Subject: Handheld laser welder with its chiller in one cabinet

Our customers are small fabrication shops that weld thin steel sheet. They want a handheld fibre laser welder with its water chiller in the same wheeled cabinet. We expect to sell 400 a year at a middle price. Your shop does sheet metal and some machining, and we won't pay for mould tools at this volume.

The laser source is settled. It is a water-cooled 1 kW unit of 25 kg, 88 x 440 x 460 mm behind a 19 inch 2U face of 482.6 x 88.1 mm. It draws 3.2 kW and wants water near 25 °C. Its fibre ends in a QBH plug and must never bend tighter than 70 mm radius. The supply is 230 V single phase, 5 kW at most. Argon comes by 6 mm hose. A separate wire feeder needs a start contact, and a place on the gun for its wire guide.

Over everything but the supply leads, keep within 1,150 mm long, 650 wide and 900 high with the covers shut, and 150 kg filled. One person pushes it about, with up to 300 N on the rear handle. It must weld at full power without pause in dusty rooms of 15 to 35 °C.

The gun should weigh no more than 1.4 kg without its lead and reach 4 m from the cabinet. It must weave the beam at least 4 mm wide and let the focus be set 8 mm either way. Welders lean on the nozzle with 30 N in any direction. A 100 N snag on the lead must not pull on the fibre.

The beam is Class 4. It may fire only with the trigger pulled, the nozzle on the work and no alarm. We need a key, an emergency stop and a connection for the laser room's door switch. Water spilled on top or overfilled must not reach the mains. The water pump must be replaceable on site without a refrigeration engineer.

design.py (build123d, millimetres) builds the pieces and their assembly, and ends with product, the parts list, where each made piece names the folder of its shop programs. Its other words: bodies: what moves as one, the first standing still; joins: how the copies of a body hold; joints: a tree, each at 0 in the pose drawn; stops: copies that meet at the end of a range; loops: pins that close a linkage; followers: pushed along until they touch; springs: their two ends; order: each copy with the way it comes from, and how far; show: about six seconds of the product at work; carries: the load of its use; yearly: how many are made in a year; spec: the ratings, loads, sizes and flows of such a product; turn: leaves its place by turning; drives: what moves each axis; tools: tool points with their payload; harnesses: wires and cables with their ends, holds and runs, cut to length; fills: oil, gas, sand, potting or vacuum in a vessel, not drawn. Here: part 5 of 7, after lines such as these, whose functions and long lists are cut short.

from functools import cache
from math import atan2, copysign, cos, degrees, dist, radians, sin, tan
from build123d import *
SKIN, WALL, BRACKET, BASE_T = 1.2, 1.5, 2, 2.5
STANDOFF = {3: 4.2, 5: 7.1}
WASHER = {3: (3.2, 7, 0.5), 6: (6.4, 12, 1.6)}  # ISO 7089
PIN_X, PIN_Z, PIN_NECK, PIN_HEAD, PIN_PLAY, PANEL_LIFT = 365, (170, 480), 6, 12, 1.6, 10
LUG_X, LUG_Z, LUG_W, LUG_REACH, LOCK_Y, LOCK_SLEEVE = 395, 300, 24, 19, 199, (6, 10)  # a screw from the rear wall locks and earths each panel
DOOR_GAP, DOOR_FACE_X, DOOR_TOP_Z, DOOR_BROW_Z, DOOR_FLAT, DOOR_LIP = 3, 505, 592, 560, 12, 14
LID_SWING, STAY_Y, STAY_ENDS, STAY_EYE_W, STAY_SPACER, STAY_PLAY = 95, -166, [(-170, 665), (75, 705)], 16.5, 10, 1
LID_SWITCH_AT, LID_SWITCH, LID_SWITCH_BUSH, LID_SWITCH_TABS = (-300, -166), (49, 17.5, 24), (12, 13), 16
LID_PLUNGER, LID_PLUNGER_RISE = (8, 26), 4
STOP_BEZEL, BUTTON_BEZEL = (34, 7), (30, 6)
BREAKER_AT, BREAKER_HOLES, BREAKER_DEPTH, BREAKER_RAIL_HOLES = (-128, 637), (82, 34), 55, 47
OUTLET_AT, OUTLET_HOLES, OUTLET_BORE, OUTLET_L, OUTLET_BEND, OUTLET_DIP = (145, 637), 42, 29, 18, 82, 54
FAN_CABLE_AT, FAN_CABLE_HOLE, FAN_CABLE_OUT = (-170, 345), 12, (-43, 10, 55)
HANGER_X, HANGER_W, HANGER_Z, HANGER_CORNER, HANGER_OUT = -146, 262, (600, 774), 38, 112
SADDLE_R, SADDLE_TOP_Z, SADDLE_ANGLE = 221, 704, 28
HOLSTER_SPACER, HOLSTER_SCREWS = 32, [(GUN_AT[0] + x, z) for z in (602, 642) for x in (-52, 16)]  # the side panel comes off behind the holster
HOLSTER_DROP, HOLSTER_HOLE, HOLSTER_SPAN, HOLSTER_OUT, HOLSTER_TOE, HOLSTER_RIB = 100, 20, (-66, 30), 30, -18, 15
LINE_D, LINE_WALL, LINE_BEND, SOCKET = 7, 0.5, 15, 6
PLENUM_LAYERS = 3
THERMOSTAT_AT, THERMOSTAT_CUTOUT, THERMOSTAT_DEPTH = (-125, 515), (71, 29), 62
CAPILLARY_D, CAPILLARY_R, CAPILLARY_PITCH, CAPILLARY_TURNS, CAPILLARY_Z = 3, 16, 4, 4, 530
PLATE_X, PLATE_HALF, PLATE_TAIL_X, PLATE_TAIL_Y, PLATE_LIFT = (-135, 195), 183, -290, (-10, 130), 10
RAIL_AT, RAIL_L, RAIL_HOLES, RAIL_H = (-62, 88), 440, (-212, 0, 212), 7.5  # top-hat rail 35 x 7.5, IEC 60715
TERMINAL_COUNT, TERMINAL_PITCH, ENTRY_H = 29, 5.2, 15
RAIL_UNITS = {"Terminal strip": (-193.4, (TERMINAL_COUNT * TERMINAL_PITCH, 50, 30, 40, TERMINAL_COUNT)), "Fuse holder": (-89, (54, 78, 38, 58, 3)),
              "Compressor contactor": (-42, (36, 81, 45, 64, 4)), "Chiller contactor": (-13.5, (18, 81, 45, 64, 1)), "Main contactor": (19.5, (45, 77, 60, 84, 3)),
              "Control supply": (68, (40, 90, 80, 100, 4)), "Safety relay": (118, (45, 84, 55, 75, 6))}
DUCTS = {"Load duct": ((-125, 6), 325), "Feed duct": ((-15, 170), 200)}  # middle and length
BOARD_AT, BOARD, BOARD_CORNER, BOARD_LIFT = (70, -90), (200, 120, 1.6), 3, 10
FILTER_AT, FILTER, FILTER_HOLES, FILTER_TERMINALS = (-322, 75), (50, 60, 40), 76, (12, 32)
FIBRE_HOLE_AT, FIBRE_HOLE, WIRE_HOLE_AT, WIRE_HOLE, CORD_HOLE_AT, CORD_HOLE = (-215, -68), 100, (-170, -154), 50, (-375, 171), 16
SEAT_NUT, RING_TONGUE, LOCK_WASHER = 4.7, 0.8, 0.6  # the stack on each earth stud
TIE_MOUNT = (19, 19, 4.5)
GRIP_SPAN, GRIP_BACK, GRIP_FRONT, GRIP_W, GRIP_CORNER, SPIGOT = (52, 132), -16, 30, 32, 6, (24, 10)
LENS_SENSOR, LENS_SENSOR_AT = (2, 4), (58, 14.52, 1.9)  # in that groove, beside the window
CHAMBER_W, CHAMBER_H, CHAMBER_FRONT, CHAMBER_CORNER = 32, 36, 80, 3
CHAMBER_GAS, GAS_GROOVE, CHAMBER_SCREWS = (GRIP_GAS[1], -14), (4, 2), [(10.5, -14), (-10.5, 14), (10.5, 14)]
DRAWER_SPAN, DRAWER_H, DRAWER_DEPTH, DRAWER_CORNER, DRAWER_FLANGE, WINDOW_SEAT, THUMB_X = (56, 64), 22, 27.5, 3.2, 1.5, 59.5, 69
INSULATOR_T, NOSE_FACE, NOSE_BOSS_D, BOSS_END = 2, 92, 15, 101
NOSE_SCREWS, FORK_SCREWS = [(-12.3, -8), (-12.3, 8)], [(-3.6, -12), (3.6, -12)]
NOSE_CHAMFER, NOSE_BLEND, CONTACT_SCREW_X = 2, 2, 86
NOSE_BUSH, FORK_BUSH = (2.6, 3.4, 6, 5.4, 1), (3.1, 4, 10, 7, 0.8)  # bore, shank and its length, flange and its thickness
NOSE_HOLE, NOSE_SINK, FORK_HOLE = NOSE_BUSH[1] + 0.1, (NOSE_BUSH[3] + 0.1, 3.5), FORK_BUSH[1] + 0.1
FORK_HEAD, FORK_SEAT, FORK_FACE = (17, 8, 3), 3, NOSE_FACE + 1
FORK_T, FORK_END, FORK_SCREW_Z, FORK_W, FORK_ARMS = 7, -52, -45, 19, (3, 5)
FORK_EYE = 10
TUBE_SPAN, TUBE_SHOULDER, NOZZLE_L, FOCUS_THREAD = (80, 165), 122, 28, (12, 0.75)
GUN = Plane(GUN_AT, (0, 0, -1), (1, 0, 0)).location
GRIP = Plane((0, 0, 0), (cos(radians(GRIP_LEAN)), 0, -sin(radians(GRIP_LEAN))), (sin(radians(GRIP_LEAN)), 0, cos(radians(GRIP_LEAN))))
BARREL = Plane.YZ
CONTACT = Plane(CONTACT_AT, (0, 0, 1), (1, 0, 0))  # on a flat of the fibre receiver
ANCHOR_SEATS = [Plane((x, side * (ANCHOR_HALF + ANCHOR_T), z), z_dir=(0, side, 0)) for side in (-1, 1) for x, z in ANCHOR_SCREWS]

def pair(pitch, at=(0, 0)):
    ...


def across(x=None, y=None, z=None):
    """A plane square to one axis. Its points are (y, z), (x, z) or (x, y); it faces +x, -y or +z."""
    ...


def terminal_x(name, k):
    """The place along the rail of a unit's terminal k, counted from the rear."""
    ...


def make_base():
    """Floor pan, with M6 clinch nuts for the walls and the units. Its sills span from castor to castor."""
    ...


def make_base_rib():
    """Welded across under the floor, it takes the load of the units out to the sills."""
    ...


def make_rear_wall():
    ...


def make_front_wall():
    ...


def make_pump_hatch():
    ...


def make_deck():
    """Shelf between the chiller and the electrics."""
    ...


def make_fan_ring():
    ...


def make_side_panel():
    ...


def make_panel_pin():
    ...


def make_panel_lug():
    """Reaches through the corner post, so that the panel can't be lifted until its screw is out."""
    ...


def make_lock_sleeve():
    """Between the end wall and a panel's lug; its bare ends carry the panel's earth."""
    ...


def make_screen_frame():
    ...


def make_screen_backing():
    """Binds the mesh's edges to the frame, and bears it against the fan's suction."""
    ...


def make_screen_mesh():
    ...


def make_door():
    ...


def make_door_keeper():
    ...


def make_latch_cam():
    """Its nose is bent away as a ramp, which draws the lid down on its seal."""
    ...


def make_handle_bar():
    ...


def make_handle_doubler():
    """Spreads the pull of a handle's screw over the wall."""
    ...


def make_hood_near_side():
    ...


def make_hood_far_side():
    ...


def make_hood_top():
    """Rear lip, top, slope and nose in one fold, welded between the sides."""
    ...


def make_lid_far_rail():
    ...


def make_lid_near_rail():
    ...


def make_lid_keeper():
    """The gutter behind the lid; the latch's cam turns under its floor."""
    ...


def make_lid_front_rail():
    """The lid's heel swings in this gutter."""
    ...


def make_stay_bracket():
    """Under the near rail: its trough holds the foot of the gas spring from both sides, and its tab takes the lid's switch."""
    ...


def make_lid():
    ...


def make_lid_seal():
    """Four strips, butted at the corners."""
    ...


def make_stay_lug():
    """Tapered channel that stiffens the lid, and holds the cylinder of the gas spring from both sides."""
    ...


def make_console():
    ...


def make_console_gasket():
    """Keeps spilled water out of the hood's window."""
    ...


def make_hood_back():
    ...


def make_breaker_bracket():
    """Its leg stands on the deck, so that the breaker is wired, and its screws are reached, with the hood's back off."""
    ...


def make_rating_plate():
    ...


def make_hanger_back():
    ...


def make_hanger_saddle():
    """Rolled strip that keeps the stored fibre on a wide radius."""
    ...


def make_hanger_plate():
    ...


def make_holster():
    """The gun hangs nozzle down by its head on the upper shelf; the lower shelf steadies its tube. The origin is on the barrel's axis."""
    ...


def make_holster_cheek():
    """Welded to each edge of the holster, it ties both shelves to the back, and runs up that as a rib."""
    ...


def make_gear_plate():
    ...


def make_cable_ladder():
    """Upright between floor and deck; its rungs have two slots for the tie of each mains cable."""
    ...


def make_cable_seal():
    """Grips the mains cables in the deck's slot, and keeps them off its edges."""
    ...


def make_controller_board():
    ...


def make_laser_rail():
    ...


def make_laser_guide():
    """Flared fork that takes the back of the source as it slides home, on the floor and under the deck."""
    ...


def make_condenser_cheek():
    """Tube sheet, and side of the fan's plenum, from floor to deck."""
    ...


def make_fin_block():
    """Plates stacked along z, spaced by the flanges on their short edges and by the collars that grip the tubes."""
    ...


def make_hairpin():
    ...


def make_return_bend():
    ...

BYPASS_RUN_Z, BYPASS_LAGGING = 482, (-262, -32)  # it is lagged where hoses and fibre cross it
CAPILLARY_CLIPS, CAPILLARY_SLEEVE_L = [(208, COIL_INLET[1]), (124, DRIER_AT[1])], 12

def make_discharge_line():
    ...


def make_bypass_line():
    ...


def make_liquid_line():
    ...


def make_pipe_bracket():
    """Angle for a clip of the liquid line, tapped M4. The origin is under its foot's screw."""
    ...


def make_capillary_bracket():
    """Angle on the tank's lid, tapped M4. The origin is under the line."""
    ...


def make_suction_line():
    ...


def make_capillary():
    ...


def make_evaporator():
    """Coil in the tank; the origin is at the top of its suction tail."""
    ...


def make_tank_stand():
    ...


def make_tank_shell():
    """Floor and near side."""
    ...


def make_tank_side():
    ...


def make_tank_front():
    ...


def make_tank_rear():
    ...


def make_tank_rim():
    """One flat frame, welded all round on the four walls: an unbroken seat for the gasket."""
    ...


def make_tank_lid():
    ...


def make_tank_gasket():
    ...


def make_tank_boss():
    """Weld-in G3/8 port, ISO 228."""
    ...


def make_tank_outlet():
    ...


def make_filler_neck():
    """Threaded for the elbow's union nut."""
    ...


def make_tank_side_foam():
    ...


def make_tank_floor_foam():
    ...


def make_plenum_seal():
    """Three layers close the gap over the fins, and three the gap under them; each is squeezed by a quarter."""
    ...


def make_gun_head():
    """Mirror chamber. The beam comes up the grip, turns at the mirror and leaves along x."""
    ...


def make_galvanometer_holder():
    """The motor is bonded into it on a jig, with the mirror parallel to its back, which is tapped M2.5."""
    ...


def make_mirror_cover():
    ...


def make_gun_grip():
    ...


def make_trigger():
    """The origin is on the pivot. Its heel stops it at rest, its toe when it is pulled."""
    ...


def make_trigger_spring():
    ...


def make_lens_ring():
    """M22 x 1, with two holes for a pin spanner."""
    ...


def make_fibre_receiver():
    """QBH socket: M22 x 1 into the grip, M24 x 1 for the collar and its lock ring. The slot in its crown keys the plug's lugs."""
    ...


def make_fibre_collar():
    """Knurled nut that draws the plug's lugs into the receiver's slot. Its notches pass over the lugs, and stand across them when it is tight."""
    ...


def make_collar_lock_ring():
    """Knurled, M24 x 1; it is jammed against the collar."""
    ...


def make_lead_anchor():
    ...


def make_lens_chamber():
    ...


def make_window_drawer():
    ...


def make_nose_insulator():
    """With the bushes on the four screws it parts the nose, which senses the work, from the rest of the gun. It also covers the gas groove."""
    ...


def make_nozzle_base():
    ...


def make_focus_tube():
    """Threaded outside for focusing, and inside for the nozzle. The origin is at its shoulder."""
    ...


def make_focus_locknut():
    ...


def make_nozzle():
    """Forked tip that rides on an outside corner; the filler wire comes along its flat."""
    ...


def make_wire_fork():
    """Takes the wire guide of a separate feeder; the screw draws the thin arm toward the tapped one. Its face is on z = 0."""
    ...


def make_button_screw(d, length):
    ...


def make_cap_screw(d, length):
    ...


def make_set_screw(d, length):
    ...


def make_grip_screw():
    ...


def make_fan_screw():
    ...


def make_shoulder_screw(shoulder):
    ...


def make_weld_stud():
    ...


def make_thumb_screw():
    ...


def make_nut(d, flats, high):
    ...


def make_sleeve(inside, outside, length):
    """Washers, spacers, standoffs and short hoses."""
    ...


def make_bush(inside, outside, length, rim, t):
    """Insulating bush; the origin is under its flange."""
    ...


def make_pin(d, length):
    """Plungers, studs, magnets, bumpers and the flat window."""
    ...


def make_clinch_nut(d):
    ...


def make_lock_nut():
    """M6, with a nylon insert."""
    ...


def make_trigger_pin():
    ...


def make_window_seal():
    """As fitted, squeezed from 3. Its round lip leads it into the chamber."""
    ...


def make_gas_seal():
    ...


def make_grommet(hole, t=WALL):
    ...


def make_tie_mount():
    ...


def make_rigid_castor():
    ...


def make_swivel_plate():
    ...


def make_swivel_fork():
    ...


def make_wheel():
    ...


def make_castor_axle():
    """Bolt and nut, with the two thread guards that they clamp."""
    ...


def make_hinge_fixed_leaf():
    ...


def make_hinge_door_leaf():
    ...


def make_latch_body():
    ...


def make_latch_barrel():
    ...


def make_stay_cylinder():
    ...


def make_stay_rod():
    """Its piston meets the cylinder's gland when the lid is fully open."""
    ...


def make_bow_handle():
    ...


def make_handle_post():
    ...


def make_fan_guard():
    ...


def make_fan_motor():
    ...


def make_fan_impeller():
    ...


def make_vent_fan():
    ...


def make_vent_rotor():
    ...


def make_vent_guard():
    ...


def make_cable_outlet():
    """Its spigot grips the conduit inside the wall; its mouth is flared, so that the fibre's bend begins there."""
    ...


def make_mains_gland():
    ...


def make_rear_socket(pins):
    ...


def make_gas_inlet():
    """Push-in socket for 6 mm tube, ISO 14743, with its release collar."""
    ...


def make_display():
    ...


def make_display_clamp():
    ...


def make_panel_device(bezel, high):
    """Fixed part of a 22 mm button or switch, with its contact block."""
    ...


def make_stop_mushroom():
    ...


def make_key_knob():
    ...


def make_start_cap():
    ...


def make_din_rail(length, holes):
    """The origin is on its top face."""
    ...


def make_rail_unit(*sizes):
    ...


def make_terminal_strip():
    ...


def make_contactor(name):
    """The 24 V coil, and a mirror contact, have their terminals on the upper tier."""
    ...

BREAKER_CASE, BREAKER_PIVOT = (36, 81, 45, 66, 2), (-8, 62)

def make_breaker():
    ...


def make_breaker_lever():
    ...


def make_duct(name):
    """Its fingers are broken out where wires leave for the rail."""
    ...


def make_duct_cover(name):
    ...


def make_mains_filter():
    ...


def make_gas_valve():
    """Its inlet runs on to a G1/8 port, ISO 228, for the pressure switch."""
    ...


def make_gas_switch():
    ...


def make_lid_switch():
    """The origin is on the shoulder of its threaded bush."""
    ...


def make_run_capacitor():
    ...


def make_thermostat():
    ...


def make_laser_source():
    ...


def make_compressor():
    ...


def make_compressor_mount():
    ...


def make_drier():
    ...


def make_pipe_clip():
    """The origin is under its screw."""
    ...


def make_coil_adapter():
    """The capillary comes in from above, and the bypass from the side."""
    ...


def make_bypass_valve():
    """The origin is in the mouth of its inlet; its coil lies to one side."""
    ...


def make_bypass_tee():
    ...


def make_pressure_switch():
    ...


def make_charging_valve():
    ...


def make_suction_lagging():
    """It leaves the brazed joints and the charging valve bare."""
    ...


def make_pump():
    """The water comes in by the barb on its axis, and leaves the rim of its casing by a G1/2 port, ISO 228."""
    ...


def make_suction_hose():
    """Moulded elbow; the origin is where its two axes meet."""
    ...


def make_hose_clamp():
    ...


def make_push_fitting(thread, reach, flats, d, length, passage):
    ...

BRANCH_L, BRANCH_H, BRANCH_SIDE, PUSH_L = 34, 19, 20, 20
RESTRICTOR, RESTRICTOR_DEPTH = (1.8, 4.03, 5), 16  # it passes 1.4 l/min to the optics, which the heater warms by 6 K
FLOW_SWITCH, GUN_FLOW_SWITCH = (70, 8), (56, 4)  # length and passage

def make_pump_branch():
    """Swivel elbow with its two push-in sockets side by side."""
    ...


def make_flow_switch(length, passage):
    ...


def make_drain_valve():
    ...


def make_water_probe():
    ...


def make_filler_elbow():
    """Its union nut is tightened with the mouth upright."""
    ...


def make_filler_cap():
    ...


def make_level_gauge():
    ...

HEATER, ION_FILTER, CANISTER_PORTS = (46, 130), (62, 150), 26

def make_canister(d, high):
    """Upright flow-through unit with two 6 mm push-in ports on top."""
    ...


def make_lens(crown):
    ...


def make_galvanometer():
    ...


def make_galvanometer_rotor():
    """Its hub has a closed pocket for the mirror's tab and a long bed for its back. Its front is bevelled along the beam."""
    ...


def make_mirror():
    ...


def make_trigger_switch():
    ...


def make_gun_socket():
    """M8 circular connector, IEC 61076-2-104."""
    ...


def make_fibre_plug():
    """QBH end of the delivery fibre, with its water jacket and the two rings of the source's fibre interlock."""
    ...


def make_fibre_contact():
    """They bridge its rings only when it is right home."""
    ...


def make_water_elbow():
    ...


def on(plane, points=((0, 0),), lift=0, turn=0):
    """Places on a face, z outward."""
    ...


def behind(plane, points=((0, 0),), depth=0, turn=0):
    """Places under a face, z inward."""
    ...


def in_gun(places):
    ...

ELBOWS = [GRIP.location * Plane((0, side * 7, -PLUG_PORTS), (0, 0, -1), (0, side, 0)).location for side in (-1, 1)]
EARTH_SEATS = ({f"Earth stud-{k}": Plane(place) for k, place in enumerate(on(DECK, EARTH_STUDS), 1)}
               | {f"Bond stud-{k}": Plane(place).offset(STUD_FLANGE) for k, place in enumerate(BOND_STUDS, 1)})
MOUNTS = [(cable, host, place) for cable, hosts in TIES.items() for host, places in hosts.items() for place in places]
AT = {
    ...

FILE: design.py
    "Fibre contact": in_gun([place * CONTACT.location for place in behind(GRIP, depth=GRIP_SPAN[1])]),
    "Lead anchor": in_gun(on(GRIP)),
    "Anchor screw": in_gun([GRIP.location * seat.location for seat in ANCHOR_SEATS]),
    "Water elbow": in_gun(ELBOWS),
    "Lens chamber": [GUN],
    "Lens sensor": in_gun(on(BARREL, [LENS_SENSOR_AT[1:]], LENS_SENSOR_AT[0])),
    "Chamber screw": in_gun(on(BARREL, CHAMBER_SCREWS, CHAMBER_FRONT - 10)),
    "Window drawer": [GUN],
    "Protective window": in_gun(on(BARREL, lift=WINDOW_SEAT)),
    "Window seal": in_gun(on(BARREL, lift=WINDOW_SEAT + 2)),
    "Thumb screw": in_gun(on(Plane.XZ, [(THUMB_X, 0)], CHAMBER_W / 2)),
    "Nose insulator": in_gun(on(BARREL, lift=CHAMBER_FRONT)),
    "Nozzle base": in_gun(on(BARREL, lift=NOSE_FACE)),
    "Nose bush": in_gun(on(BARREL, NOSE_SCREWS, NOSE_FACE - NOSE_SINK[1])),
    "Nose screw": in_gun(on(BARREL, NOSE_SCREWS, NOSE_FACE - NOSE_SINK[1] + NOSE_BUSH[4])),
    "Contact screw": in_gun(behind(across(y=CHAMBER_W / 2), [(CONTACT_SCREW_X, 0)], RING_TONGUE)),
    "Wire fork": in_gun(on(BARREL, lift=FORK_FACE)),
    "Fork bush": in_gun(on(BARREL, FORK_SCREWS, FORK_FACE)),
    "Fork washer": in_gun(on(BARREL, FORK_SCREWS, FORK_FACE + FORK_BUSH[4])),
    "Fork screw": in_gun(on(BARREL, FORK_SCREWS, FORK_FACE + FORK_BUSH[4] + WASHER[3][2])),
    "Fork clamp screw": in_gun(on(Plane.XZ, [(FORK_FACE - FORK_EYE / 2, FORK_SCREW_Z)], FORK_W / 2)),
    "Focus tube": in_gun(on(BARREL, lift=TUBE_SHOULDER)),
    "Focus locknut": in_gun(on(BARREL, lift=BOSS_END)),
    "Nozzle": in_gun(on(BARREL, lift=TUBE_SPAN[1])),
}


def placed(name, shape):
    return [place * shape for place in AT[name]]


if __name__ == "__main__":
    assembly = Compound(children=[
        *placed("Base", make_base()),  # Base
        *placed("Base rib", make_base_rib()),  # Base rib
        *placed("Base nut", make_clinch_nut(6)),  # Base nut
        *placed("Floor nut", make_clinch_nut(6)),  # Floor nut
        *placed("Rigid castor", make_rigid_castor()),  # Rigid castor
        *placed("Rear wheel", make_wheel()),  # Rear wheel
        *placed("Rear axle", make_castor_axle()),  # Rear axle
        *placed("Swivel plate", make_swivel_plate()),  # Swivel plate
        *placed("Swivel fork", make_swivel_fork()),  # Swivel fork
        *placed("Front wheel", make_wheel()),  # Front wheel
        *placed("Front axle", make_castor_axle()),  # Front axle
        *placed("Castor washer", make_sleeve(*WASHER[6])),  # Castor washer
        *placed("Castor screw", make_button_screw(6, 16)),  # Castor screw
        *placed("Castor nut", make_lock_nut()),  # Castor nut
        *placed("Rear wall", make_rear_wall()),  # Rear wall
        *placed("Front wall", make_front_wall()),  # Front wall
        *placed("Pump hatch", make_pump_hatch()),  # Pump hatch
        *placed("Hatch nut", make_clinch_nut(4)),  # Hatch nut
        *placed("Hatch screw", make_button_screw(4, 8)),  # Hatch screw
        *placed("Base screw", make_button_screw(6, 10)),  # Base screw
        *placed("Deck", make_deck()),  # Deck
        *placed("Deck nut", make_clinch_nut(6)),  # Deck nut
        *placed("Deck screw", make_button_screw(6, 10)),  # Deck screw
        *placed("Fibre grommet", make_grommet(FIBRE_HOLE)),  # Fibre grommet
        *placed("Wire grommet", make_grommet(WIRE_HOLE)),  # Wire grommet
        *placed("Fan grommet", make_grommet(FAN_CABLE_HOLE)),  # Fan grommet
        *placed("Cord grommet", make_grommet(CORD_HOLE)),  # Cord grommet
        *placed("Cable seal", make_cable_seal()),  # Cable seal
        *placed("Cable ladder", make_cable_ladder()),  # Cable ladder
        *placed("Ladder nut", make_clinch_nut(6)),  # Ladder nut
        *placed("Ladder foot screw", make_button_screw(6, 8)),  # Ladder foot screw
        *placed("Ladder head screw", make_button_screw(6, 10)),  # Ladder head screw
        *placed("Tie mount", make_tie_mount()),  # Tie mount
        *placed("Side panel", make_side_panel()),  # Side panel
        *placed("Panel pin", make_panel_pin()),  # Panel pin
        *placed("Panel lug", make_panel_lug()),  # Panel lug
        *placed("Lug nut", make_clinch_nut(5)),  # Lug nut
        *placed("Lock sleeve", make_lock_sleeve()),  # Lock sleeve
        *placed("Panel lock washer", make_sleeve(5.3, 10, LOCK_WASHER)),  # Panel lock washer
        *placed("Panel screw", make_button_screw(5, 40)),  # Panel screw
        *placed("Screen frame", make_screen_frame()),  # Screen frame
        *placed("Screen mesh", make_screen_mesh()),  # Screen mesh
        *placed("Screen backing", make_screen_backing()),  # Screen backing
        *placed("Screen magnet", make_pin(10, 3)),  # Screen magnet
        *placed("Door", make_door()),  # Door
        *placed("Hinge fixed leaf", make_hinge_fixed_leaf()),  # Hinge fixed leaf
        *placed("Hinge door leaf", make_hinge_door_leaf()),  # Hinge door leaf
        *placed("Post hinge screw", make_button_screw(5, 10)),  # Post hinge screw
        *placed("Door hinge screw", make_button_screw(5, 10)),  # Door hinge screw
        *placed("Door bumper", make_pin(10, DOOR_GAP)),  # Door bumper
        *placed("Door keeper", make_door_keeper()),  # Door keeper
        *placed("Keeper nut", make_clinch_nut(6)),  # Keeper nut
        *placed("Keeper screw", make_button_screw(6, 10)),  # Keeper screw
        *placed("Latch body", make_latch_body()),  # Latch body
        *placed("Latch barrel", make_latch_barrel()),  # Latch barrel
        *placed("Latch nut", make_nut(22, 27, 4)),  # Latch nut
        *placed("Latch cam", make_latch_cam()),  # Latch cam
        *placed("Cam washer", make_sleeve(5.3, 15, 1.2)),  # Cam washer
        *placed("Cam screw", make_button_screw(5, 8)),  # Cam screw
        *placed("Handle post", make_handle_post()),  # Handle post
        *placed("Handle bar", make_handle_bar()),  # Handle bar
        *placed("Handle doubler", make_handle_doubler()),  # Handle doubler
        *placed("Post screw", make_button_screw(6, 12)),  # Post screw
        *placed("Fan ring", make_fan_ring()),  # Fan ring
        *placed("Fan guard", make_fan_guard()),  # Fan guard
        *placed("Fan motor", make_fan_motor()),  # Fan motor
        *placed("Fan impeller", make_fan_impeller()),  # Fan impeller
        *placed("Fan motor screw", make_button_screw(4, 10)),  # Fan motor screw
        *placed("Guard nut", make_clinch_nut(6)),  # Guard nut
        *placed("Guard screw", make_button_screw(6, 10)),  # Guard screw
        *placed("Mains gland", make_mains_gland()),  # Mains gland
        *placed("Gland nut", make_nut(20, 26, 5)),  # Gland nut
        *placed("Rear socket", make_rear_socket(2)),  # Rear socket
        *placed("Clip socket", make_rear_socket(6)),  # Clip socket
        *placed("Gas inlet", make_gas_inlet()),  # Gas inlet
        *placed("Socket nut", make_nut(16, 19, 3)),  # Socket nut
        *placed("Hood top", make_hood_top()),  # Hood top
        *placed("Hood near side", make_hood_near_side()),  # Hood near side
        *placed("Hood far side", make_hood_far_side()),  # Hood far side
        *placed("Hood nut", make_clinch_nut(6)),  # Hood nut
        *placed("Hood screw", make_button_screw(6, 10)),  # Hood screw
        *placed("Rating plate", make_rating_plate()),  # Rating plate
        *placed("Lid near rail", make_lid_near_rail()),  # Lid near rail
        *placed("Lid far rail", make_lid_far_rail()),  # Lid far rail
        *placed("Lid keeper", make_lid_keeper()),  # Lid keeper
        *placed("Lid front rail", make_lid_front_rail()),  # Lid front rail
        *placed("Stay bracket", make_stay_bracket()),  # Stay bracket
        *placed("Lid", make_lid()),  # Lid
        *placed("Lid seal", make_lid_seal()),  # Lid seal
        *placed("Pivot nut", make_clinch_nut(5)),  # Pivot nut
        *placed("Lid pivot", make_shoulder_screw(5)),  # Lid pivot
        *placed("Stay lug", make_stay_lug()),  # Stay lug
        *placed("Stay nut", make_clinch_nut(5)),  # Stay nut
        *placed("Stay screw", make_shoulder_screw(30)),  # Stay screw
        *placed("Stay spacer", make_sleeve(6.2, 10, STAY_SPACER)),  # Stay spacer
        *placed("Stay cylinder", make_stay_cylinder()),  # Stay cylinder
        *placed("Stay rod", make_stay_rod()),  # Stay rod

        *placed("Lid switch", make_lid_switch()),  # Lid switch
        *placed("Lid plunger", make_pin(*LID_PLUNGER)),  # Lid plunger
        *placed("Lid switch nut", make_nut(LID_SWITCH_BUSH[0], 15, 3)),  # Lid switch nut
        *placed("Bow handle", make_bow_handle()),  # Bow handle
        *placed("Bow screw", make_button_screw(6, 12)),  # Bow screw
        *placed("Console", make_console()),  # Console
        *placed("Console gasket", make_console_gasket()),  # Console gasket
        *placed("Console nut", make_clinch_nut(4)),  # Console nut
        *placed("Console screw", make_button_screw(4, 8)),  # Console screw
        *placed("Display", make_display()),  # Display
        *placed("Display clamp", make_display_clamp()),  # Display clamp
        *placed("Stop switch", make_panel_device(*STOP_BEZEL)),  # Stop switch
        *placed("Stop mushroom", make_stop_mushroom()),  # Stop mushroom
        *placed("Key switch", make_panel_device(*BUTTON_BEZEL)),  # Key switch
        *placed("Key knob", make_key_knob()),  # Key knob
        *placed("Start switch", make_panel_device(*BUTTON_BEZEL)),  # Start switch
        *placed("Start cap", make_start_cap()),  # Start cap
        *placed("Device nut", make_nut(22, 27, 4)),  # Device nut
        *placed("Hood back", make_hood_back()),  # Hood back
        *placed("Back nut", make_clinch_nut(4)),  # Back nut
        *placed("Back screw", make_cap_screw(4, 8)),  # Back screw
        *placed("Vent fan", make_vent_fan()),  # Vent fan
        *placed("Vent rotor", make_vent_rotor()),  # Vent rotor
        *placed("Vent guard", make_vent_guard()),  # Vent guard
        *placed("Vent screw", make_fan_screw()),  # Vent screw
        *placed("Breaker bracket", make_breaker_bracket()),  # Breaker bracket
        *placed("Breaker bracket screw", make_button_screw(4, 8)),  # Breaker bracket screw
        *placed("Breaker foot nut", make_clinch_nut(4)),  # Breaker foot nut
        *placed("Breaker foot screw", make_button_screw(4, 8)),  # Breaker foot screw
        *placed("Breaker rail", make_din_rail(56, [x for x, _ in pair(BREAKER_RAIL_HOLES)])),  # Breaker rail
        *placed("Breaker rail screw", make_button_screw(4, 6)),  # Breaker rail screw
        *placed("Breaker", make_breaker()),  # Breaker
        *placed("Breaker lever", make_breaker_lever()),  # Breaker lever
        *placed("Cable outlet", make_cable_outlet()),  # Cable outlet
        *placed("Outlet screw", make_button_screw(4, 12)),  # Outlet screw
        *placed("Outlet nut", make_nut(4, 7, 3.2)),  # Outlet nut
        *placed("Hanger back", make_hanger_back()),  # Hanger back
        *placed("Hanger saddle", make_hanger_saddle()),  # Hanger saddle
        *placed("Hanger plate", make_hanger_plate()),  # Hanger plate
        *placed("Hanger nut", make_clinch_nut(6)),  # Hanger nut
        *placed("Hanger screw", make_button_screw(6, 10)),  # Hanger screw
        *placed("Holster", make_holster()),  # Holster
        *placed("Holster cheek", make_holster_cheek()),  # Holster cheek
        *placed("Holster spacer", make_sleeve(6.4, 16, HOLSTER_SPACER)),  # Holster spacer
        *placed("Holster nut", make_clinch_nut(6)),  # Holster nut
        *placed("Holster screw", make_button_screw(6, 40)),  # Holster screw
        *placed("Holster grommet", make_grommet(HOLSTER_HOLE, BRACKET)),  # Holster grommet
        *placed("Plate standoff", make_sleeve(5, STANDOFF[5], PLATE_LIFT)),  # Plate standoff
        *placed("Gear plate", make_gear_plate()),  # Gear plate
        *placed("Plate screw", make_button_screw(5, 10)),  # Plate screw
        *placed("Gear rail", make_din_rail(RAIL_L, RAIL_HOLES)),  # Gear rail
        *placed("Gear screw", make_button_screw(4, 6)),  # Gear screw
        *placed("Terminal strip", make_terminal_strip()),  # Terminal strip
        *placed("Fuse holder", make_rail_unit(*RAIL_UNITS["Fuse holder"][1])),  # Fuse holder
        *placed("Main contactor", make_contactor("Main contactor")),  # Main contactor
        *placed("Chiller contactor", make_contactor("Chiller contactor")),  # Chiller contactor
        *placed("Compressor contactor", make_rail_unit(*RAIL_UNITS["Compressor contactor"][1])),  # Compressor contactor
        *placed("Control supply", make_rail_unit(*RAIL_UNITS["Control supply"][1])),  # Control supply
        *placed("Safety relay", make_rail_unit(*RAIL_UNITS["Safety relay"][1])),  # Safety relay
        *placed("Load duct", make_duct("Load duct")),  # Load duct
        *placed("Load duct cover", make_duct_cover("Load duct")),  # Load duct cover
        *placed("Feed duct", make_duct("Feed duct")),  # Feed duct
        *placed("Feed duct cover", make_duct_cover("Feed duct")),  # Feed duct cover
        *placed("Mains filter", make_mains_filter()),  # Mains filter
        *placed("Filter nut", make_clinch_nut(4)),  # Filter nut
        *placed("Filter screw", make_button_screw(4, 8)),  # Filter screw
        *placed("Gas valve", make_gas_valve()),  # Gas valve
        *placed("Gas switch", make_gas_switch()),  # Gas switch
        *placed("Board standoff", make_sleeve(3, STANDOFF[3], BOARD_LIFT)),  # Board standoff
        *placed("Controller board", make_controller_board()),  # Controller board
        *placed("Board screw", make_button_screw(3, 6)),  # Board screw
        *placed("Earth stud", make_pin(5, 16)),  # Earth stud
        *placed("Earth nut", make_nut(5, 8, 4.7)),  # Earth nut
        *placed("Bond stud", make_weld_stud()),  # Bond stud
        *placed("Earth seat nut", make_nut(5, 8, SEAT_NUT)),  # Earth seat nut
        *placed("Earth lock washer", make_sleeve(5.3, 10, LOCK_WASHER)),  # Earth lock washer
        *placed("Run capacitor", make_run_capacitor()),  # Run capacitor
        *placed("Capacitor nut", make_nut(8, 13, 4)),  # Capacitor nut
        *placed("Thermostat", make_thermostat()),  # Thermostat
        *placed("Laser rail", make_laser_rail()),  # Laser rail
        *placed("Laser rail screw", make_button_screw(6, 10)),  # Laser rail screw
        *placed("Laser guide", make_laser_guide()),  # Laser guide
        *placed("Guide nut", make_clinch_nut(6)),  # Guide nut
        *placed("Guide screw", make_button_screw(6, 10)),  # Guide screw
        *placed("Laser source", make_laser_source()),  # Laser source
        *placed("Rack screw", make_button_screw(6, 12)),  # Rack screw
        *placed("Compressor", make_compressor()),  # Compressor
        *placed("Compressor mount", make_compressor_mount()),  # Compressor mount
        *placed("Mount washer", make_sleeve(6.4, 22, 1.6)),  # Mount washer
        *placed("Mount screw", make_button_screw(6, 35)),  # Mount screw
        *placed("Mount nut", make_clinch_nut(6)),  # Mount nut
        *placed("Condenser cheek", make_condenser_cheek()),  # Condenser cheek
        *placed("Cheek foot nut", make_clinch_nut(6)),  # Cheek foot nut
        *placed("Cheek head nut", make_clinch_nut(6)),  # Cheek head nut
        *placed("Cheek foot screw", make_button_screw(6, 10)),  # Cheek foot screw
        *placed("Cheek head screw", make_button_screw(6, 10)),  # Cheek head screw
        *placed("Fin block", make_fin_block()),  # Fin block
        *placed("Hairpin", make_hairpin()),  # Hairpin
        *placed("Return bend", make_return_bend()),  # Return bend
        *placed("Plenum seal", make_plenum_seal()),  # Plenum seal
        *placed("Discharge line", make_discharge_line()),  # Discharge line
        *placed("Liquid line", make_liquid_line()),  # Liquid line
        *placed("Bypass tee", make_bypass_tee()),  # Bypass tee
        *placed("Bypass line", make_bypass_line()),  # Bypass line
        *placed("Bypass lagging", make_sleeve(LINE_D, LINE_D + 6, BYPASS_LAGGING[1] - BYPASS_LAGGING[0])),  # Bypass lagging
        *placed("Bypass valve", make_bypass_valve()),  # Bypass valve
        *placed("Pipe bracket", make_pipe_bracket()),  # Pipe bracket
        *placed("Pipe bracket screw", make_button_screw(6, 10)),  # Pipe bracket screw
        *placed("Pipe clip", make_pipe_clip()),  # Pipe clip
        *placed("Pipe clip screw", make_button_screw(4, 6)),  # Pipe clip screw
        *placed("Drier", make_drier()),  # Drier
        *placed("Capillary", make_capillary()),  # Capillary
        *placed("Capillary sleeve", make_sleeve(CAPILLARY_D, LINE_D, CAPILLARY_SLEEVE_L)),  # Capillary sleeve
        *placed("Capillary bracket", make_capillary_bracket()),  # Capillary bracket
        *placed("Coil adapter", make_coil_adapter()),  # Coil adapter
        *placed("Evaporator", make_evaporator()),  # Evaporator
        *placed("Suction line", make_suction_line()),  # Suction line
        *placed("Suction lagging", make_suction_lagging()),  # Suction lagging
        *placed("Pressure switch", make_pressure_switch()),  # Pressure switch
        *placed("Charging valve", make_charging_valve()),  # Charging valve
        *placed("Pump", make_pump()),  # Pump
        *placed("Pump screw", make_button_screw(6, 12)),  # Pump screw
        *placed("Pump branch", make_pump_branch()),  # Pump branch
        *placed("Optics restrictor", make_sleeve(*RESTRICTOR)),  # Optics restrictor
        *placed("Suction hose", make_suction_hose()),  # Suction hose
        *placed("Hose clamp", make_hose_clamp()),  # Hose clamp
        *placed("Tank stand", make_tank_stand()),  # Tank stand
        *placed("Stand nut", make_clinch_nut(6)),  # Stand nut
        *placed("Stand screw", make_button_screw(6, 10)),  # Stand screw
        *placed("Tank floor foam", make_tank_floor_foam()),  # Tank floor foam
        *placed("Tank side foam", make_tank_side_foam()),  # Tank side foam
        *placed("Tank shell", make_tank_shell()),  # Tank shell
        *placed("Tank side", make_tank_side()),  # Tank side
        *placed("Tank front", make_tank_front()),  # Tank front
        *placed("Tank rear", make_tank_rear()),  # Tank rear
        *placed("Tank rim", make_tank_rim()),  # Tank rim
        *placed("Tank boss", make_tank_boss()),  # Tank boss
        *placed("Tank outlet", make_tank_outlet()),  # Tank outlet
        *placed("Filler neck", make_filler_neck()),  # Filler neck
        *placed("Filler elbow", make_filler_elbow()),  # Filler elbow
        *placed("Filler cap", make_filler_cap()),  # Filler cap
        *placed("Tank nut", make_clinch_nut(4)),  # Tank nut
        *placed("Tank gasket", make_tank_gasket()),  # Tank gasket
        *placed("Tank lid", make_tank_lid()),  # Tank lid
        *placed("Tank lid screw", make_button_screw(4, 8)),  # Tank lid screw
        *placed("Tank screw", make_button_screw(6, 10)),  # Tank screw
        *placed("Level gauge", make_level_gauge()),  # Level gauge
        *placed("Gauge nut", make_nut(10, 16, 5)),  # Gauge nut
        *placed("Drain valve", make_drain_valve()),  # Drain valve
        *placed("Flow switch", make_flow_switch(*FLOW_SWITCH)),  # Flow switch
        *placed("Gun flow switch", make_flow_switch(*GUN_FLOW_SWITCH)),  # Gun flow switch
        *placed("Water probe", make_water_probe()),  # Water probe
        *placed("Optics heater", make_canister(*HEATER)),  # Optics heater
        *placed("Ion filter", make_canister(*ION_FILTER)),  # Ion filter
        *placed("Canister screw", make_button_screw(6, 12)),  # Canister screw
        *placed("Gun head", make_gun_head()),  # Gun head
        *placed("Galvanometer", make_galvanometer()),  # Galvanometer
        *placed("Galvanometer rotor", make_galvanometer_rotor()),  # Galvanometer rotor
        *placed("Mirror", make_mirror()),  # Mirror
        *placed("Galvanometer holder", make_galvanometer_holder()),  # Galvanometer holder
        *placed("Galvanometer screw", make_set_screw(3, 8)),  # Galvanometer screw
        *placed("Centring screw", make_cap_screw(2.5, 10)),  # Centring screw
        *placed("Centring set screw", make_set_screw(3, 6)),  # Centring set screw
        *placed("Mirror cover", make_mirror_cover()),  # Mirror cover
        *placed("Cover screw", make_button_screw(3, 8)),  # Cover screw
        *placed("Gas seal", make_gas_seal()),  # Gas seal
        *placed("Gun grip", make_gun_grip()),  # Gun grip
        *placed("Grip screw", make_grip_screw()),  # Grip screw
        *placed("Collimator", make_lens(1)),  # Collimator
        *placed("Focus lens", make_lens(0.5)),  # Focus lens
        *placed("Lens ring", make_lens_ring()),  # Lens ring
        *placed("Trigger", make_trigger()),  # Trigger
        *placed("Trigger pin", make_trigger_pin()),  # Trigger pin
        *placed("Trigger spring", make_trigger_spring()),  # Trigger spring
        *placed("Trigger switch", make_trigger_switch()),  # Trigger switch
        *placed("Switch plunger", make_pin(2, 4.5)),  # Switch plunger
        *placed("Gun gas fitting", make_push_fitting(5, 4, 10, 9.6, PUSH_L, 2.5)),  # Gun gas fitting
        *placed("Gun socket", make_gun_socket()),  # Gun socket
        *placed("Fibre receiver", make_fibre_receiver()),  # Fibre receiver
        *placed("Fibre plug", make_fibre_plug()),  # Fibre plug
        *placed("Fibre collar", make_fibre_collar()),  # Fibre collar
        *placed("Collar lock ring", make_collar_lock_ring()),  # Collar lock ring
        *placed("Fibre contact", make_fibre_contact()),  # Fibre contact
        *placed("Lead anchor", make_lead_anchor()),  # Lead anchor
        *placed("Anchor screw", make_grip_screw()),  # Anchor screw
        *placed("Water elbow", make_water_elbow()),  # Water elbow
        *placed("Lens chamber", make_lens_chamber()),  # Lens chamber
        *placed("Lens sensor", make_pin(*LENS_SENSOR)),  # Lens sensor
        *placed("Chamber screw", make_cap_screw(3, 40)),  # Chamber screw
        *placed("Window drawer", make_window_drawer()),  # Window drawer
        *placed("Protective window", make_pin(18, 2)),  # Protective window
        *placed("Window seal", make_window_seal()),  # Window seal
        *placed("Thumb screw", make_thumb_screw()),  # Thumb screw
        *placed("Nose insulator", make_nose_insulator()),  # Nose insulator
        *placed("Nozzle base", make_nozzle_base()),  # Nozzle base
        *placed("Nose bush", make_bush(*NOSE_BUSH)),  # Nose bush
        *placed("Nose screw", make_cap_screw(2.5, 14)),  # Nose screw
        *placed("Contact screw", make_button_screw(3, 5)),  # Contact screw
        *placed("Wire fork", make_wire_fork()),  # Wire fork
        *placed("Fork bush", make_bush(*FORK_BUSH)),  # Fork bush
        *placed("Fork washer", make_sleeve(*WASHER[3])),  # Fork washer
        *placed("Fork screw", make_cap_screw(3, 20)),  # Fork screw
        *placed("Fork clamp screw", make_cap_screw(4, 18)),  # Fork clamp screw
        *placed("Focus tube", make_focus_tube()),  # Focus tube
        *placed("Focus locknut", make_focus_locknut()),  # Focus locknut
        *placed("Nozzle", make_nozzle()),  # Nozzle
    ])


# ======== The product
STEEL, GALVANISED, STAINLESS, ALUMINIUM = "steel DC01", "galvanised steel DX51D", "stainless steel 304", "aluminium 6061-T6"
BLUE, WHITE, BLACK = "#2a3366 paint", "#dededc paint", "#1c1d20 paint"
RIGID_CASTOR = "rigid castor 50 x 26, polyurethane, 80 kg"
SWIVEL_CASTOR = "swivel castor 50 x 26 with brake, polyurethane, 80 kg"
BLOCK_HINGE = "die-cast block hinge 40 x 65, 180 degrees, M5"
LATCH = "keyed quarter-turn latch with finger pull"
GAS_SPRING = "gas spring 15/6, 80 N, stroke 150, with bushed 6 mm eyes"
MAIN_FAN = "external-rotor fan motor 230 V 90 W, 1380 rpm, with 300 mm impeller, capacitor and thermal cut-out"
SMALL_FAN = "fan 80 x 25 with brushless motor, 24 V 2 W"
STOP_BUTTON = "emergency stop button 22 mm, latching, 3 NC, 24 V"
KEY_SWITCH = "key switch 22 mm, two positions, 24 V"
START_BUTTON = "push button 22 mm, 1 NO, with ring lamp 24 V 0.4 W"
BREAKER = "circuit breaker 2-pole C25, 230 V"
GALVANOMETER = "galvanometer motor 16 mm with position sensor, 24 V 5 W"
MICROSWITCH = "micro switch 12.8 x 5.8, 24 V 0.1 A"
INTERLOCK = "interlock switch with sprung plunger, M12x1 bush, 24 V 2 A"
UP, DOWN, AHEAD, ASTERN, NEARWARD, FARWARD = (0, 0, 1), (0, 0, -1), (1, 0, 0), (-1, 0, 0), (0, -1, 0), (0, 1, 0)


def made(folder, material, finish, *threads):
    return {"folder": folder, "material": material, "finish": finish} | ({"threads": threads} if threads else {})


def unit(name, finish, grams, *threads, **more):
    return {"bought": name, "finish": finish, "grams": grams, **more} | ({"threads": threads} if threads else {})


def stainless(name):
    return {"bought": name, "material": STAINLESS, "finish": "stainless steel"}


def male(d, pitch, span, at=(0, 0)):
    return {"male": True, "d": d, "pitch": pitch, "from": [*at, span[0]], "to": [*at, span[1]]}


def female(*sizes):
    return male(*sizes) | {"male": False}


def cross_thread(d, pitch, start, end):
    """An inside thread that doesn't lie along z."""
    return {"male": False, "d": d, "pitch": pitch, "from": start, "to": end}


def copies(*names):
    """A piece's name stands for all its copies."""
    return [copy for name in names for copy in ([f"{name}-{k + 1}" for k in range(len(AT[name]))] if name in AT else [name])]


def frame_of(copy):
    name, _, number = copy.rpartition("-")
    return Plane(AT[name][int(number) - 1])


def point_on(copy, local=(0, 0, 0)):
    return [round(v, 3) for v in frame_of(copy).from_local_coords(local)]


def way_of(copy, local=UP):
    frame = frame_of(copy)
    return tuple(round(v, 6) + 0 for v in frame.from_local_coords(local) - frame.origin)


def joined(name, hosts, how):
    """The copies of a piece, shared out evenly among their hosts."""
    own, hosts = copies(name), copies(*hosts)
    return [[copy, hosts[k * len(hosts) // len(own)], how] for k, copy in enumerate(own)]


def mounts_on(host):
    return [mount for mount, (_, under, _) in zip(copies("Tie mount"), MOUNTS) if under == host]


def put(way, travel, *names):
    return {"put": copies(*names), "from": way, "travel": travel}


def lead_in(names, *moves):
    """A step round corners; the moves lead from the place outward."""
    return {"put": names, "path": moves}


def fit(*names, travel=25):
    """Steps that bring each piece in along its own axis."""
    return [put(way, travel, *[c for c in copies(name) if way_of(c) == way]) for name in names for way in dict.fromkeys(map(way_of, copies(name)))]


def group(name, way, travel, *steps):
    return [{"group": name, "steps": steps}, put(way, travel, "@" + name)]


def joint(name, kind, copy, base="cabinet", at=(0, 0, 0), axis=UP, **more):
    """A joint that moves the body of its own name, placed in a copy's coordinates."""
    return {"name": name, "type": kind, "on": base, "moves": name, "at": point_on(copy, at), "axis": way_of(copy, axis), **more}


def focus_turn(travel):
    return 360 * travel / FOCUS_THREAD[1]


def earth_stack(*studs):
    return [f"{name}-{list(EARTH_SEATS).index(stud) + 1}" for stud in copies(*studs) for name in ("Earth seat nut", "Earth lock washer", "Earth nut")]


def latch_steps(k):
    way = way_of(f"Latch nut-{k}")
    return [put(way_of(f"Latch body-{k}"), 40, f"Latch body-{k}", f"Latch barrel-{k}"),
            *[put(way, 30, f"{name}-{k}") for name in ("Latch nut", "Latch cam", "Cam washer", "Cam screw")]]


def panel_steps(k, outward, inward, *aside):
    """A panel is lifted, drawn off its pins, and moved aside if something stands before it."""
    own = slice(4 * k - 4, 4 * k)
    lug = group(f"panel lug {k}", inward, 20, {"put": [f"Panel lug-{k}"]}, *fit(f"Lug nut-{k}"))
    screen = group(f"dust screen {k}", inward, 30, {"put": [f"Screen frame-{k}"]}, put(inward, 10, *copies("Screen magnet")[own]),
                   put(inward, 10, f"Screen mesh-{k}"), put(inward, 10, f"Screen backing-{k}"))
    return [{"group": f"side panel {k}", "steps": [{"put": [f"Side panel-{k}"]}, put(inward, 20, *copies("Panel pin")[own]), *lug, *screen]},
            lead_in([f"@side panel {k}"], (0, 0, PANEL_LIFT), (0, (LUG_REACH + 1.5) * outward[1], 0), *aside, (0, 100 * outward[1], 0)),
            *fit(f"Panel lock washer-{k}", f"Panel screw-{k}", travel=45)]


UP_GRIP, DOWN_GRIP, DOWN_SHAFT, GRIP_AHEAD = way_of("Gun grip-1"), way_of("Gun grip-1", DOWN), way_of("Galvanometer-1", DOWN), way_of("Gun grip-1", AHEAD)

LOWER_SEALS, UPPER_SEALS = copies("Plenum seal")[:PLENUM_LAYERS], copies("Plenum seal")[PLENUM_LAYERS:]
CHILLER_STEPS = [
    *group("compressor", UP, 60, {"put": ["Compressor-1"]}, put(DOWN, 30, "Compressor mount")), *fit("Mount washer"), *fit("Mount screw", travel=35),
    *group("tank stand", UP, 200, {"put": ["Tank stand-1"]}, *fit("Stand nut", *mounts_on("Tank stand-1"))), *fit("Stand screw"),
    *group("tank", UP, 60,
           {"put": ["Tank shell-1"]}, *fit("Tank outlet", "Tank side", "Tank front", "Tank rear", "Tank boss", "Filler neck", "Gauge nut"),
           *group("tank rim", UP, 25, {"put": ["Tank rim-1"]}, *fit("Tank nut")), *fit("Tank gasket"),
           *group("evaporator", UP, 250, {"put": ["Evaporator-1"]}, put(UP, 40, "Tank lid"), *fit("Capillary bracket")), *fit("Tank lid screw"), put(DOWN, 50, "Tank floor foam")),
    {"group": "suction hose", "steps": [{"put": ["Suction hose-1"]}, *fit("Hose clamp")]}, lead_in(["@suction hose"], (0, 0, -22), (-110, 0, 0), (0, 0, 450)),
    *fit("Optics heater", "Ion filter", "Canister screw"),
    put(ASTERN, 40, "Pipe bracket-2"), *fit("Pipe bracket-1", "Pipe bracket screw"),
    lead_in(copies("Tank screw")[:2], (0, 0, 45), (-40, 0, 0), (0, 0, 300)), lead_in(copies("Tank screw")[2:], (0, 0, 15), (80, 0, 0)),
    *fit(*LOWER_SEALS),
    *group("condenser", UP, 500,
           {"put": ["Condenser cheek-1"]}, put(UP, 10, *copies("Cheek foot nut")[:2]), put(DOWN, 10, *copies("Cheek head nut")[:2]),
           put(NEARWARD, 350, "Hairpin"), put(FARWARD, 350, "Fin block-1"), put(FARWARD, 350, "Fin block-2"),
           *group("far cheek", FARWARD, 40, {"put": ["Condenser cheek-2"]}, put(UP, 10, *copies("Cheek foot nut")[2:]), put(DOWN, 10, *copies("Cheek head nut")[2:])),
           put(FARWARD, 30, "Return bend"), put(FARWARD, 30, "Discharge line"), put(FARWARD, 30, "Liquid line"), *fit("Pressure switch", "Bypass tee")),
    *fit("Cheek foot screw"), *group("bypass", UP, 80, {"put": ["Coil adapter-1"]}, put(ASTERN, 20, "Bypass valve"), put(ASTERN, 20, "Bypass line")),
    *fit(*copies("Pipe clip")[:3], *copies("Pipe clip screw")[:3], "Drier", "Capillary", "Suction line", "Charging valve"),
    *[{"put": [copy], "in_place": "wound"} for copy in copies("Suction lagging", "Bypass lagging", "Capillary sleeve")],
    *fit(*copies("Pipe clip")[3:], *copies("Pipe clip screw")[3:]),
    put(NEARWARD, 30, "Tank side foam-1"), put(FARWARD, 30, "Tank side foam-2"),
    *fit("Drain valve", "Flow switch", "Gun flow switch"), *fit("Water probe", travel=45), *fit("Laser rail", "Laser rail screw"),
    *fit("Laser guide-1", *copies("Guide screw")[:2], travel=50),
    *group("cable ladder", UP, 500, {"put": ["Cable ladder-1"]}, *fit("Ladder nut")), lead_in(copies("Ladder foot screw"), (0, 0, 55), (0, 60, 0)),
    *fit(*mounts_on("Tank rear-1"), *mounts_on("Tank lid-1"), *mounts_on("Condenser cheek-2")),
]
CABINET_STEPS = [
    *group("rear wall", ASTERN, 130,
           {"put": ["Rear wall-1"]}, *fit("Fan ring", "Lock sleeve", "Guard nut", *copies("Handle doubler")[:2]),
           *group("fan", ASTERN, 80, {"put": ["Fan guard-1"]}, put(AHEAD, 90, "Fan motor", "Fan impeller"), *fit("Fan motor screw")), *fit("Guard screw"),
           *group("rear handle", ASTERN, 30, {"put": ["Handle bar-1"]}, put(FARWARD, 30, "Handle post-1"), put(NEARWARD, 30, "Handle post-2")),
           *fit("Post screw", "Mains gland", "Gland nut", "Rear socket", "Clip socket", "Gas inlet", "Socket nut", "Fan grommet", *mounts_on("Rear wall-1"))),
    *group("front wall", AHEAD, 130, {"put": ["Front wall-1"]}, *fit("Bond stud-4", "Hatch nut", "Keeper nut", *earth_stack("Bond stud-4"), "Door keeper", "Keeper screw"),
           *fit("Thermostat", travel=70)),
    *fit("Base screw", "Level gauge", "Filler elbow", "Filler cap"),
    # The pump goes in by its hatch, over the base's flange; its hose clip, branch and plug are reached through the near side of the stand.
    lead_in(["Pump-1"], (22, 0, 0), (0, 0, 28), (300, 0, 0)), lead_in(copies("Pump screw"), (0, 0, 36), (100, 0, 0)),
    *group("pump branch", NEARWARD, 100, {"put": ["Pump branch-1"]}, put(ASTERN, 25, "Optics restrictor")), *fit("Pump hatch", "Hatch screw"),
    *group("deck", UP, 60,
           {"put": ["Deck-1"]}, *fit("Deck nut", "Filter nut", "Breaker foot nut", "Guide nut"), put(DOWN, 25, "Plate standoff", "Earth stud"), *fit("Laser guide-2", *copies("Guide screw")[2:], travel=50),
           *fit(*earth_stack("Earth stud"), "Fibre grommet", "Wire grommet", "Cord grommet", "Cable seal", *mounts_on("Deck-1")),
           *fit("Run capacitor", "Capacitor nut", "Mains filter", "Filter screw", *UPPER_SEALS)),
    *fit("Deck screw", "Cheek head screw", "Ladder head screw"), *fit("Laser source", travel=480), *fit("Rack screw"),
    *group("breaker", UP, 50, {"put": ["Breaker bracket-1"]}, *fit("Breaker rail", "Breaker rail screw", travel=70), put(ASTERN, 70, "Breaker", "Breaker lever")),
    *fit("Breaker foot screw"),
    *group("gear plate", UP, 60,
           {"put": ["Gear plate-1"]}, put(DOWN, 20, "Board standoff"),
           *fit("Gear rail", *DUCTS, "Gas valve", "Gear screw", "Gas switch", *RAIL_UNITS, "Controller board", "Board screw", *mounts_on("Gear plate-1"), travel=60)),
    *fit("Plate screw", *[f"{name} cover" for name in DUCTS]),
]
HOOD_STEPS = [
    *group("hood", UP, 160,
           {"put": ["Hood top-1"]}, *fit("Console nut", *copies("Handle doubler")[2:]),
           put(DOWN, 30, "Lid near rail", "Lid far rail"), *fit("Pivot nut"), put(DOWN, 30, "Lid keeper", "Lid front rail", "Stay bracket"), *fit("Stay nut-1"),
           *group("near side", NEARWARD, 40, {"put": ["Hood near side-1"]}, *fit(*copies("Hood nut")[:3], *copies("Back nut")[2:])),
           *group("far side", FARWARD, 40, {"put": ["Hood far side-1"]}, *fit("Bond stud-1", "Bond stud-2", *copies("Hood nut")[3:], *copies("Back nut")[:2], "Holster nut")),
           *fit(*earth_stack("Bond stud-1", "Bond stud-2"), "Bow handle", "Bow screw", "Rating plate", "Door bumper"),
           put(DOWN, 40, "Lid switch", "Lid plunger"), *fit("Lid switch nut")),
    lead_in(copies("Hood screw")[:3], (0, 0, -40), (0, -60, 0)), lead_in(copies("Hood screw")[3:], (0, 0, -40), (0, 60, 0)),
    # The lid's pivots, the gas spring's head, the lid's latch and the hanger's screws are fitted with the lid open
    put(UP, 80, "Stay cylinder", "Stay rod"), put(UP, 80, "Stay spacer-1"), lead_in(["Stay screw-1"], (0, 42, 0), (0, 0, 80)),
    *group("lid", UP, 40, {"put": ["Lid-1"]}, put(DOWN, 30, "Stay lug"), lead_in(["Stay nut-2"], (0, -5, 0), (0, 0, -30)),
           *fit("Bond stud-3", *earth_stack("Bond stud-3")), put(DOWN, 30, "Lid seal")),
    *[lead_in([screw], (0, 13 * way_of(screw)[1], 0), (-5, 0, 0), (0, 0, 40)) for screw in copies("Lid pivot")],
    lead_in(["Stay spacer-2"], (0, 0, -20), (0, 45, 0), (-700, 0, 0)), lead_in(["Stay screw-2"], (0, 55, 0), (0, 0, -20), (-700, 0, 0)), *latch_steps(2),
    *group("hanger", FARWARD, 30, {"put": ["Hanger back-1"]}, *fit("Hanger nut", "Hanger saddle", "Hanger plate")),
    *[lead_in([screw], (0, -14, 0), (0, 0, 20), (0, -21, 0), (-350 - point_on(screw)[0], 0, 0), (0, -130, 0), (-120, 0, 0)) for screw in copies("Hanger screw")],
    *fit("Console gasket"),
    *group("console", way_of("Console-1"), 70,
           {"put": ["Console-1"]}, *fit("Display", *mounts_on("Console-1"), travel=50),
           put(way_of("Console-1", NEARWARD), 20, *copies("Display clamp")[:2]), put(way_of("Console-1", FARWARD), 20, *copies("Display clamp")[2:]),
           *[put(way_of("Console-1"), 50, *parts) for parts in (("Stop switch", "Stop mushroom"), ("Key switch", "Key knob"), ("Start switch", "Start cap"))],
           *fit("Device nut", travel=50)),
    *fit("Console screw"),
    *group("hood back", ASTERN, 80,
           {"put": ["Hood back-1"]}, put(AHEAD, 30, "Vent fan", "Vent rotor"), *fit("Vent guard", "Vent screw", "Cable outlet", "Outlet screw", "Outlet nut")),
    *fit("Back screw", "Breaker bracket screw"),
]
GUN_STEPS = [
    {"put": ["Gun head-1"]},
    *group("wobble motor", DOWN_SHAFT, 80, {"put": copies("Galvanometer", "Galvanometer rotor")}, *fit("Mirror"), put(DOWN_SHAFT, 30, "Galvanometer holder")),
    *fit("Centring screw", "Centring set screw", "Galvanometer screw"), put(DOWN_SHAFT, 20, "Mirror cover"), *fit("Cover screw"),
    put(DOWN_GRIP, 20, "Gas seal-1"), put(DOWN, 20, "Gas seal-2"),
    *group("grip", DOWN_GRIP, 30,
           {"put": ["Gun grip-1"]}, *fit("Gun socket"), put(GRIP_AHEAD, 25, "Trigger switch", "Switch plunger"), *fit("Trigger spring"),
           put(GRIP_AHEAD, 25, "Trigger"), *fit("Trigger pin", travel=35), *fit("Collimator", "Lens ring-1", travel=30), *fit("Gun gas fitting"),
           *group("receiver", DOWN_GRIP, 25, {"put": ["Fibre receiver-1"]}, *fit("Fibre contact", "Collar lock ring"))),
    *fit("Grip screw"),
    *group("lens chamber", DOWN, 20, {"put": ["Lens chamber-1"]}, *fit("Focus lens", "Lens ring-2")), *fit("Chamber screw", travel=55), put(FARWARD, 10, "Lens sensor"),
    *group("drawer", NEARWARD, 35, {"put": ["Window drawer-1"]}, *fit("Protective window", "Window seal")),
    *fit("Thumb screw", "Nose insulator", "Nozzle base", "Nose bush", "Nose screw", "Contact screw", "Wire fork", *copies("Fork bush", "Fork washer"), "Fork screw",
         "Fork clamp screw", travel=30),
    *group("focus tube", DOWN, 30, {"put": ["Focus tube-1"]}, put(UP, 30, "Focus locknut"), *fit("Nozzle")),
]


def port(copy, at, out=UP, by="fitting", **more):
    """The end of a hose or cable, in a copy's coordinates."""
    return {"on": copy, "by": by, "at": point_on(copy, at), "out": way_of(copy, out), **more}


def row_of(copy, places, out, by="ferrule"):
    """Wire ends in a row of terminals, each named and placed in a copy's coordinates."""
    middle = sum(map(Vector, places.values()), Vector()) / len(places)
    return port(copy, middle, out, by, pins={str(pin): point_on(copy, at) for pin, at in places.items()})


def terminals(name, first, last, side, marks=()):
    """Neighbouring terminals on the near (-1) or the far side (1) of a rail unit, known by their marks or their numbers."""
    (middle, (_, long, *_)), numbers = RAIL_UNITS[name], range(first, last + 1)
    return row_of(f"{name}-1", {mark: (terminal_x(name, k) - middle, side * long / 2, ENTRY_H) for mark, k in zip(marks or numbers, numbers)}, (0, side, 0))


def breaker_terminals(side):
    return row_of("Breaker-1", {pin: (x, side * BREAKER_CASE[1] / 2, ENTRY_H) for pin, (x, _) in zip("LN", pair(BREAKER_CASE[0] / 2))}, (0, side, 0))


def filter_terminals(side, *pins):
    return row_of("Mains filter-1", {pin: (FILTER_TERMINALS[0] * k, side * FILTER[1] / 2, FILTER_TERMINALS[1]) for k, pin in enumerate(pins, -1)}, (0, side, 0))


def thermostat_terminals(*at, pitch=5):
    return port("Thermostat-1", (*at, -THERMOSTAT_DEPTH), DOWN, "ferrule", pitch=pitch, row=FARWARD)


def ring(stud, out):
    """A ring tongue between the two nuts of an earth stud."""
    return port(earth_stack(stud)[0], (0, 0, SEAT_NUT), by="ring M5") | {"on": stud, "out": out, "row": way_of(stud)}


def tied(cable, bundle):
    """The ties on a cable's mounts, numbered from 1."""
    mounts = [mount for mount, (name, *_) in zip(copies("Tie mount"), MOUNTS) if name == cable]
    return {f"{cable} {k}": {"tie": mount, "at": point_on(mount, (0, 0, TIE_MOUNT[2] + bundle / 2)), "along": way_of(mount, AHEAD)} for k, mount in enumerate(mounts, 1)}


def gripped(copy, level=-WALL / 2):
    """A grommet or gland that closes round a cable."""
    return {"by": copy, "at": point_on(copy, (0, 0, level)), "along": way_of(copy)}


def header(ref, **more):
    return {"board": "Controller board-1", "ref": ref, **more}


def hose(size, start, end):
    return {"kind": f"PU hose {size[0]}x{size[1]}", "d": size[0], "from": start, "to": end}


SMALL_HOSE, LARGE_HOSE = (6, 4), (12, 9)
GUN_CABLE_D, DRAINS = 5.8, {"PE": "green-yellow", "SCREEN": "violet"}  # the sleeves on the drain wires of screens
LEAD_R, LEAD_DROP, LEAD_LANES = SADDLE_R + OUTLET_BORE / 2, 140, (236, 266, 302)

LEAD_AXIS_Z = SADDLE_TOP_Z - SADDLE_R


def gun_amps(net):
    return 0.4 if "MOTOR" in net else 0.03 * (net not in DRAINS)


def on_saddle(angle, y):
    """A point of the hanging coil, by its angle from the top of the saddle."""
    r = LEAD_R + 2
    return [HANGER_X + r * sin(radians(angle)), y, LEAD_AXIS_Z + r * cos(radians(angle)) - LEAD_DROP * (90 < angle < 270)]
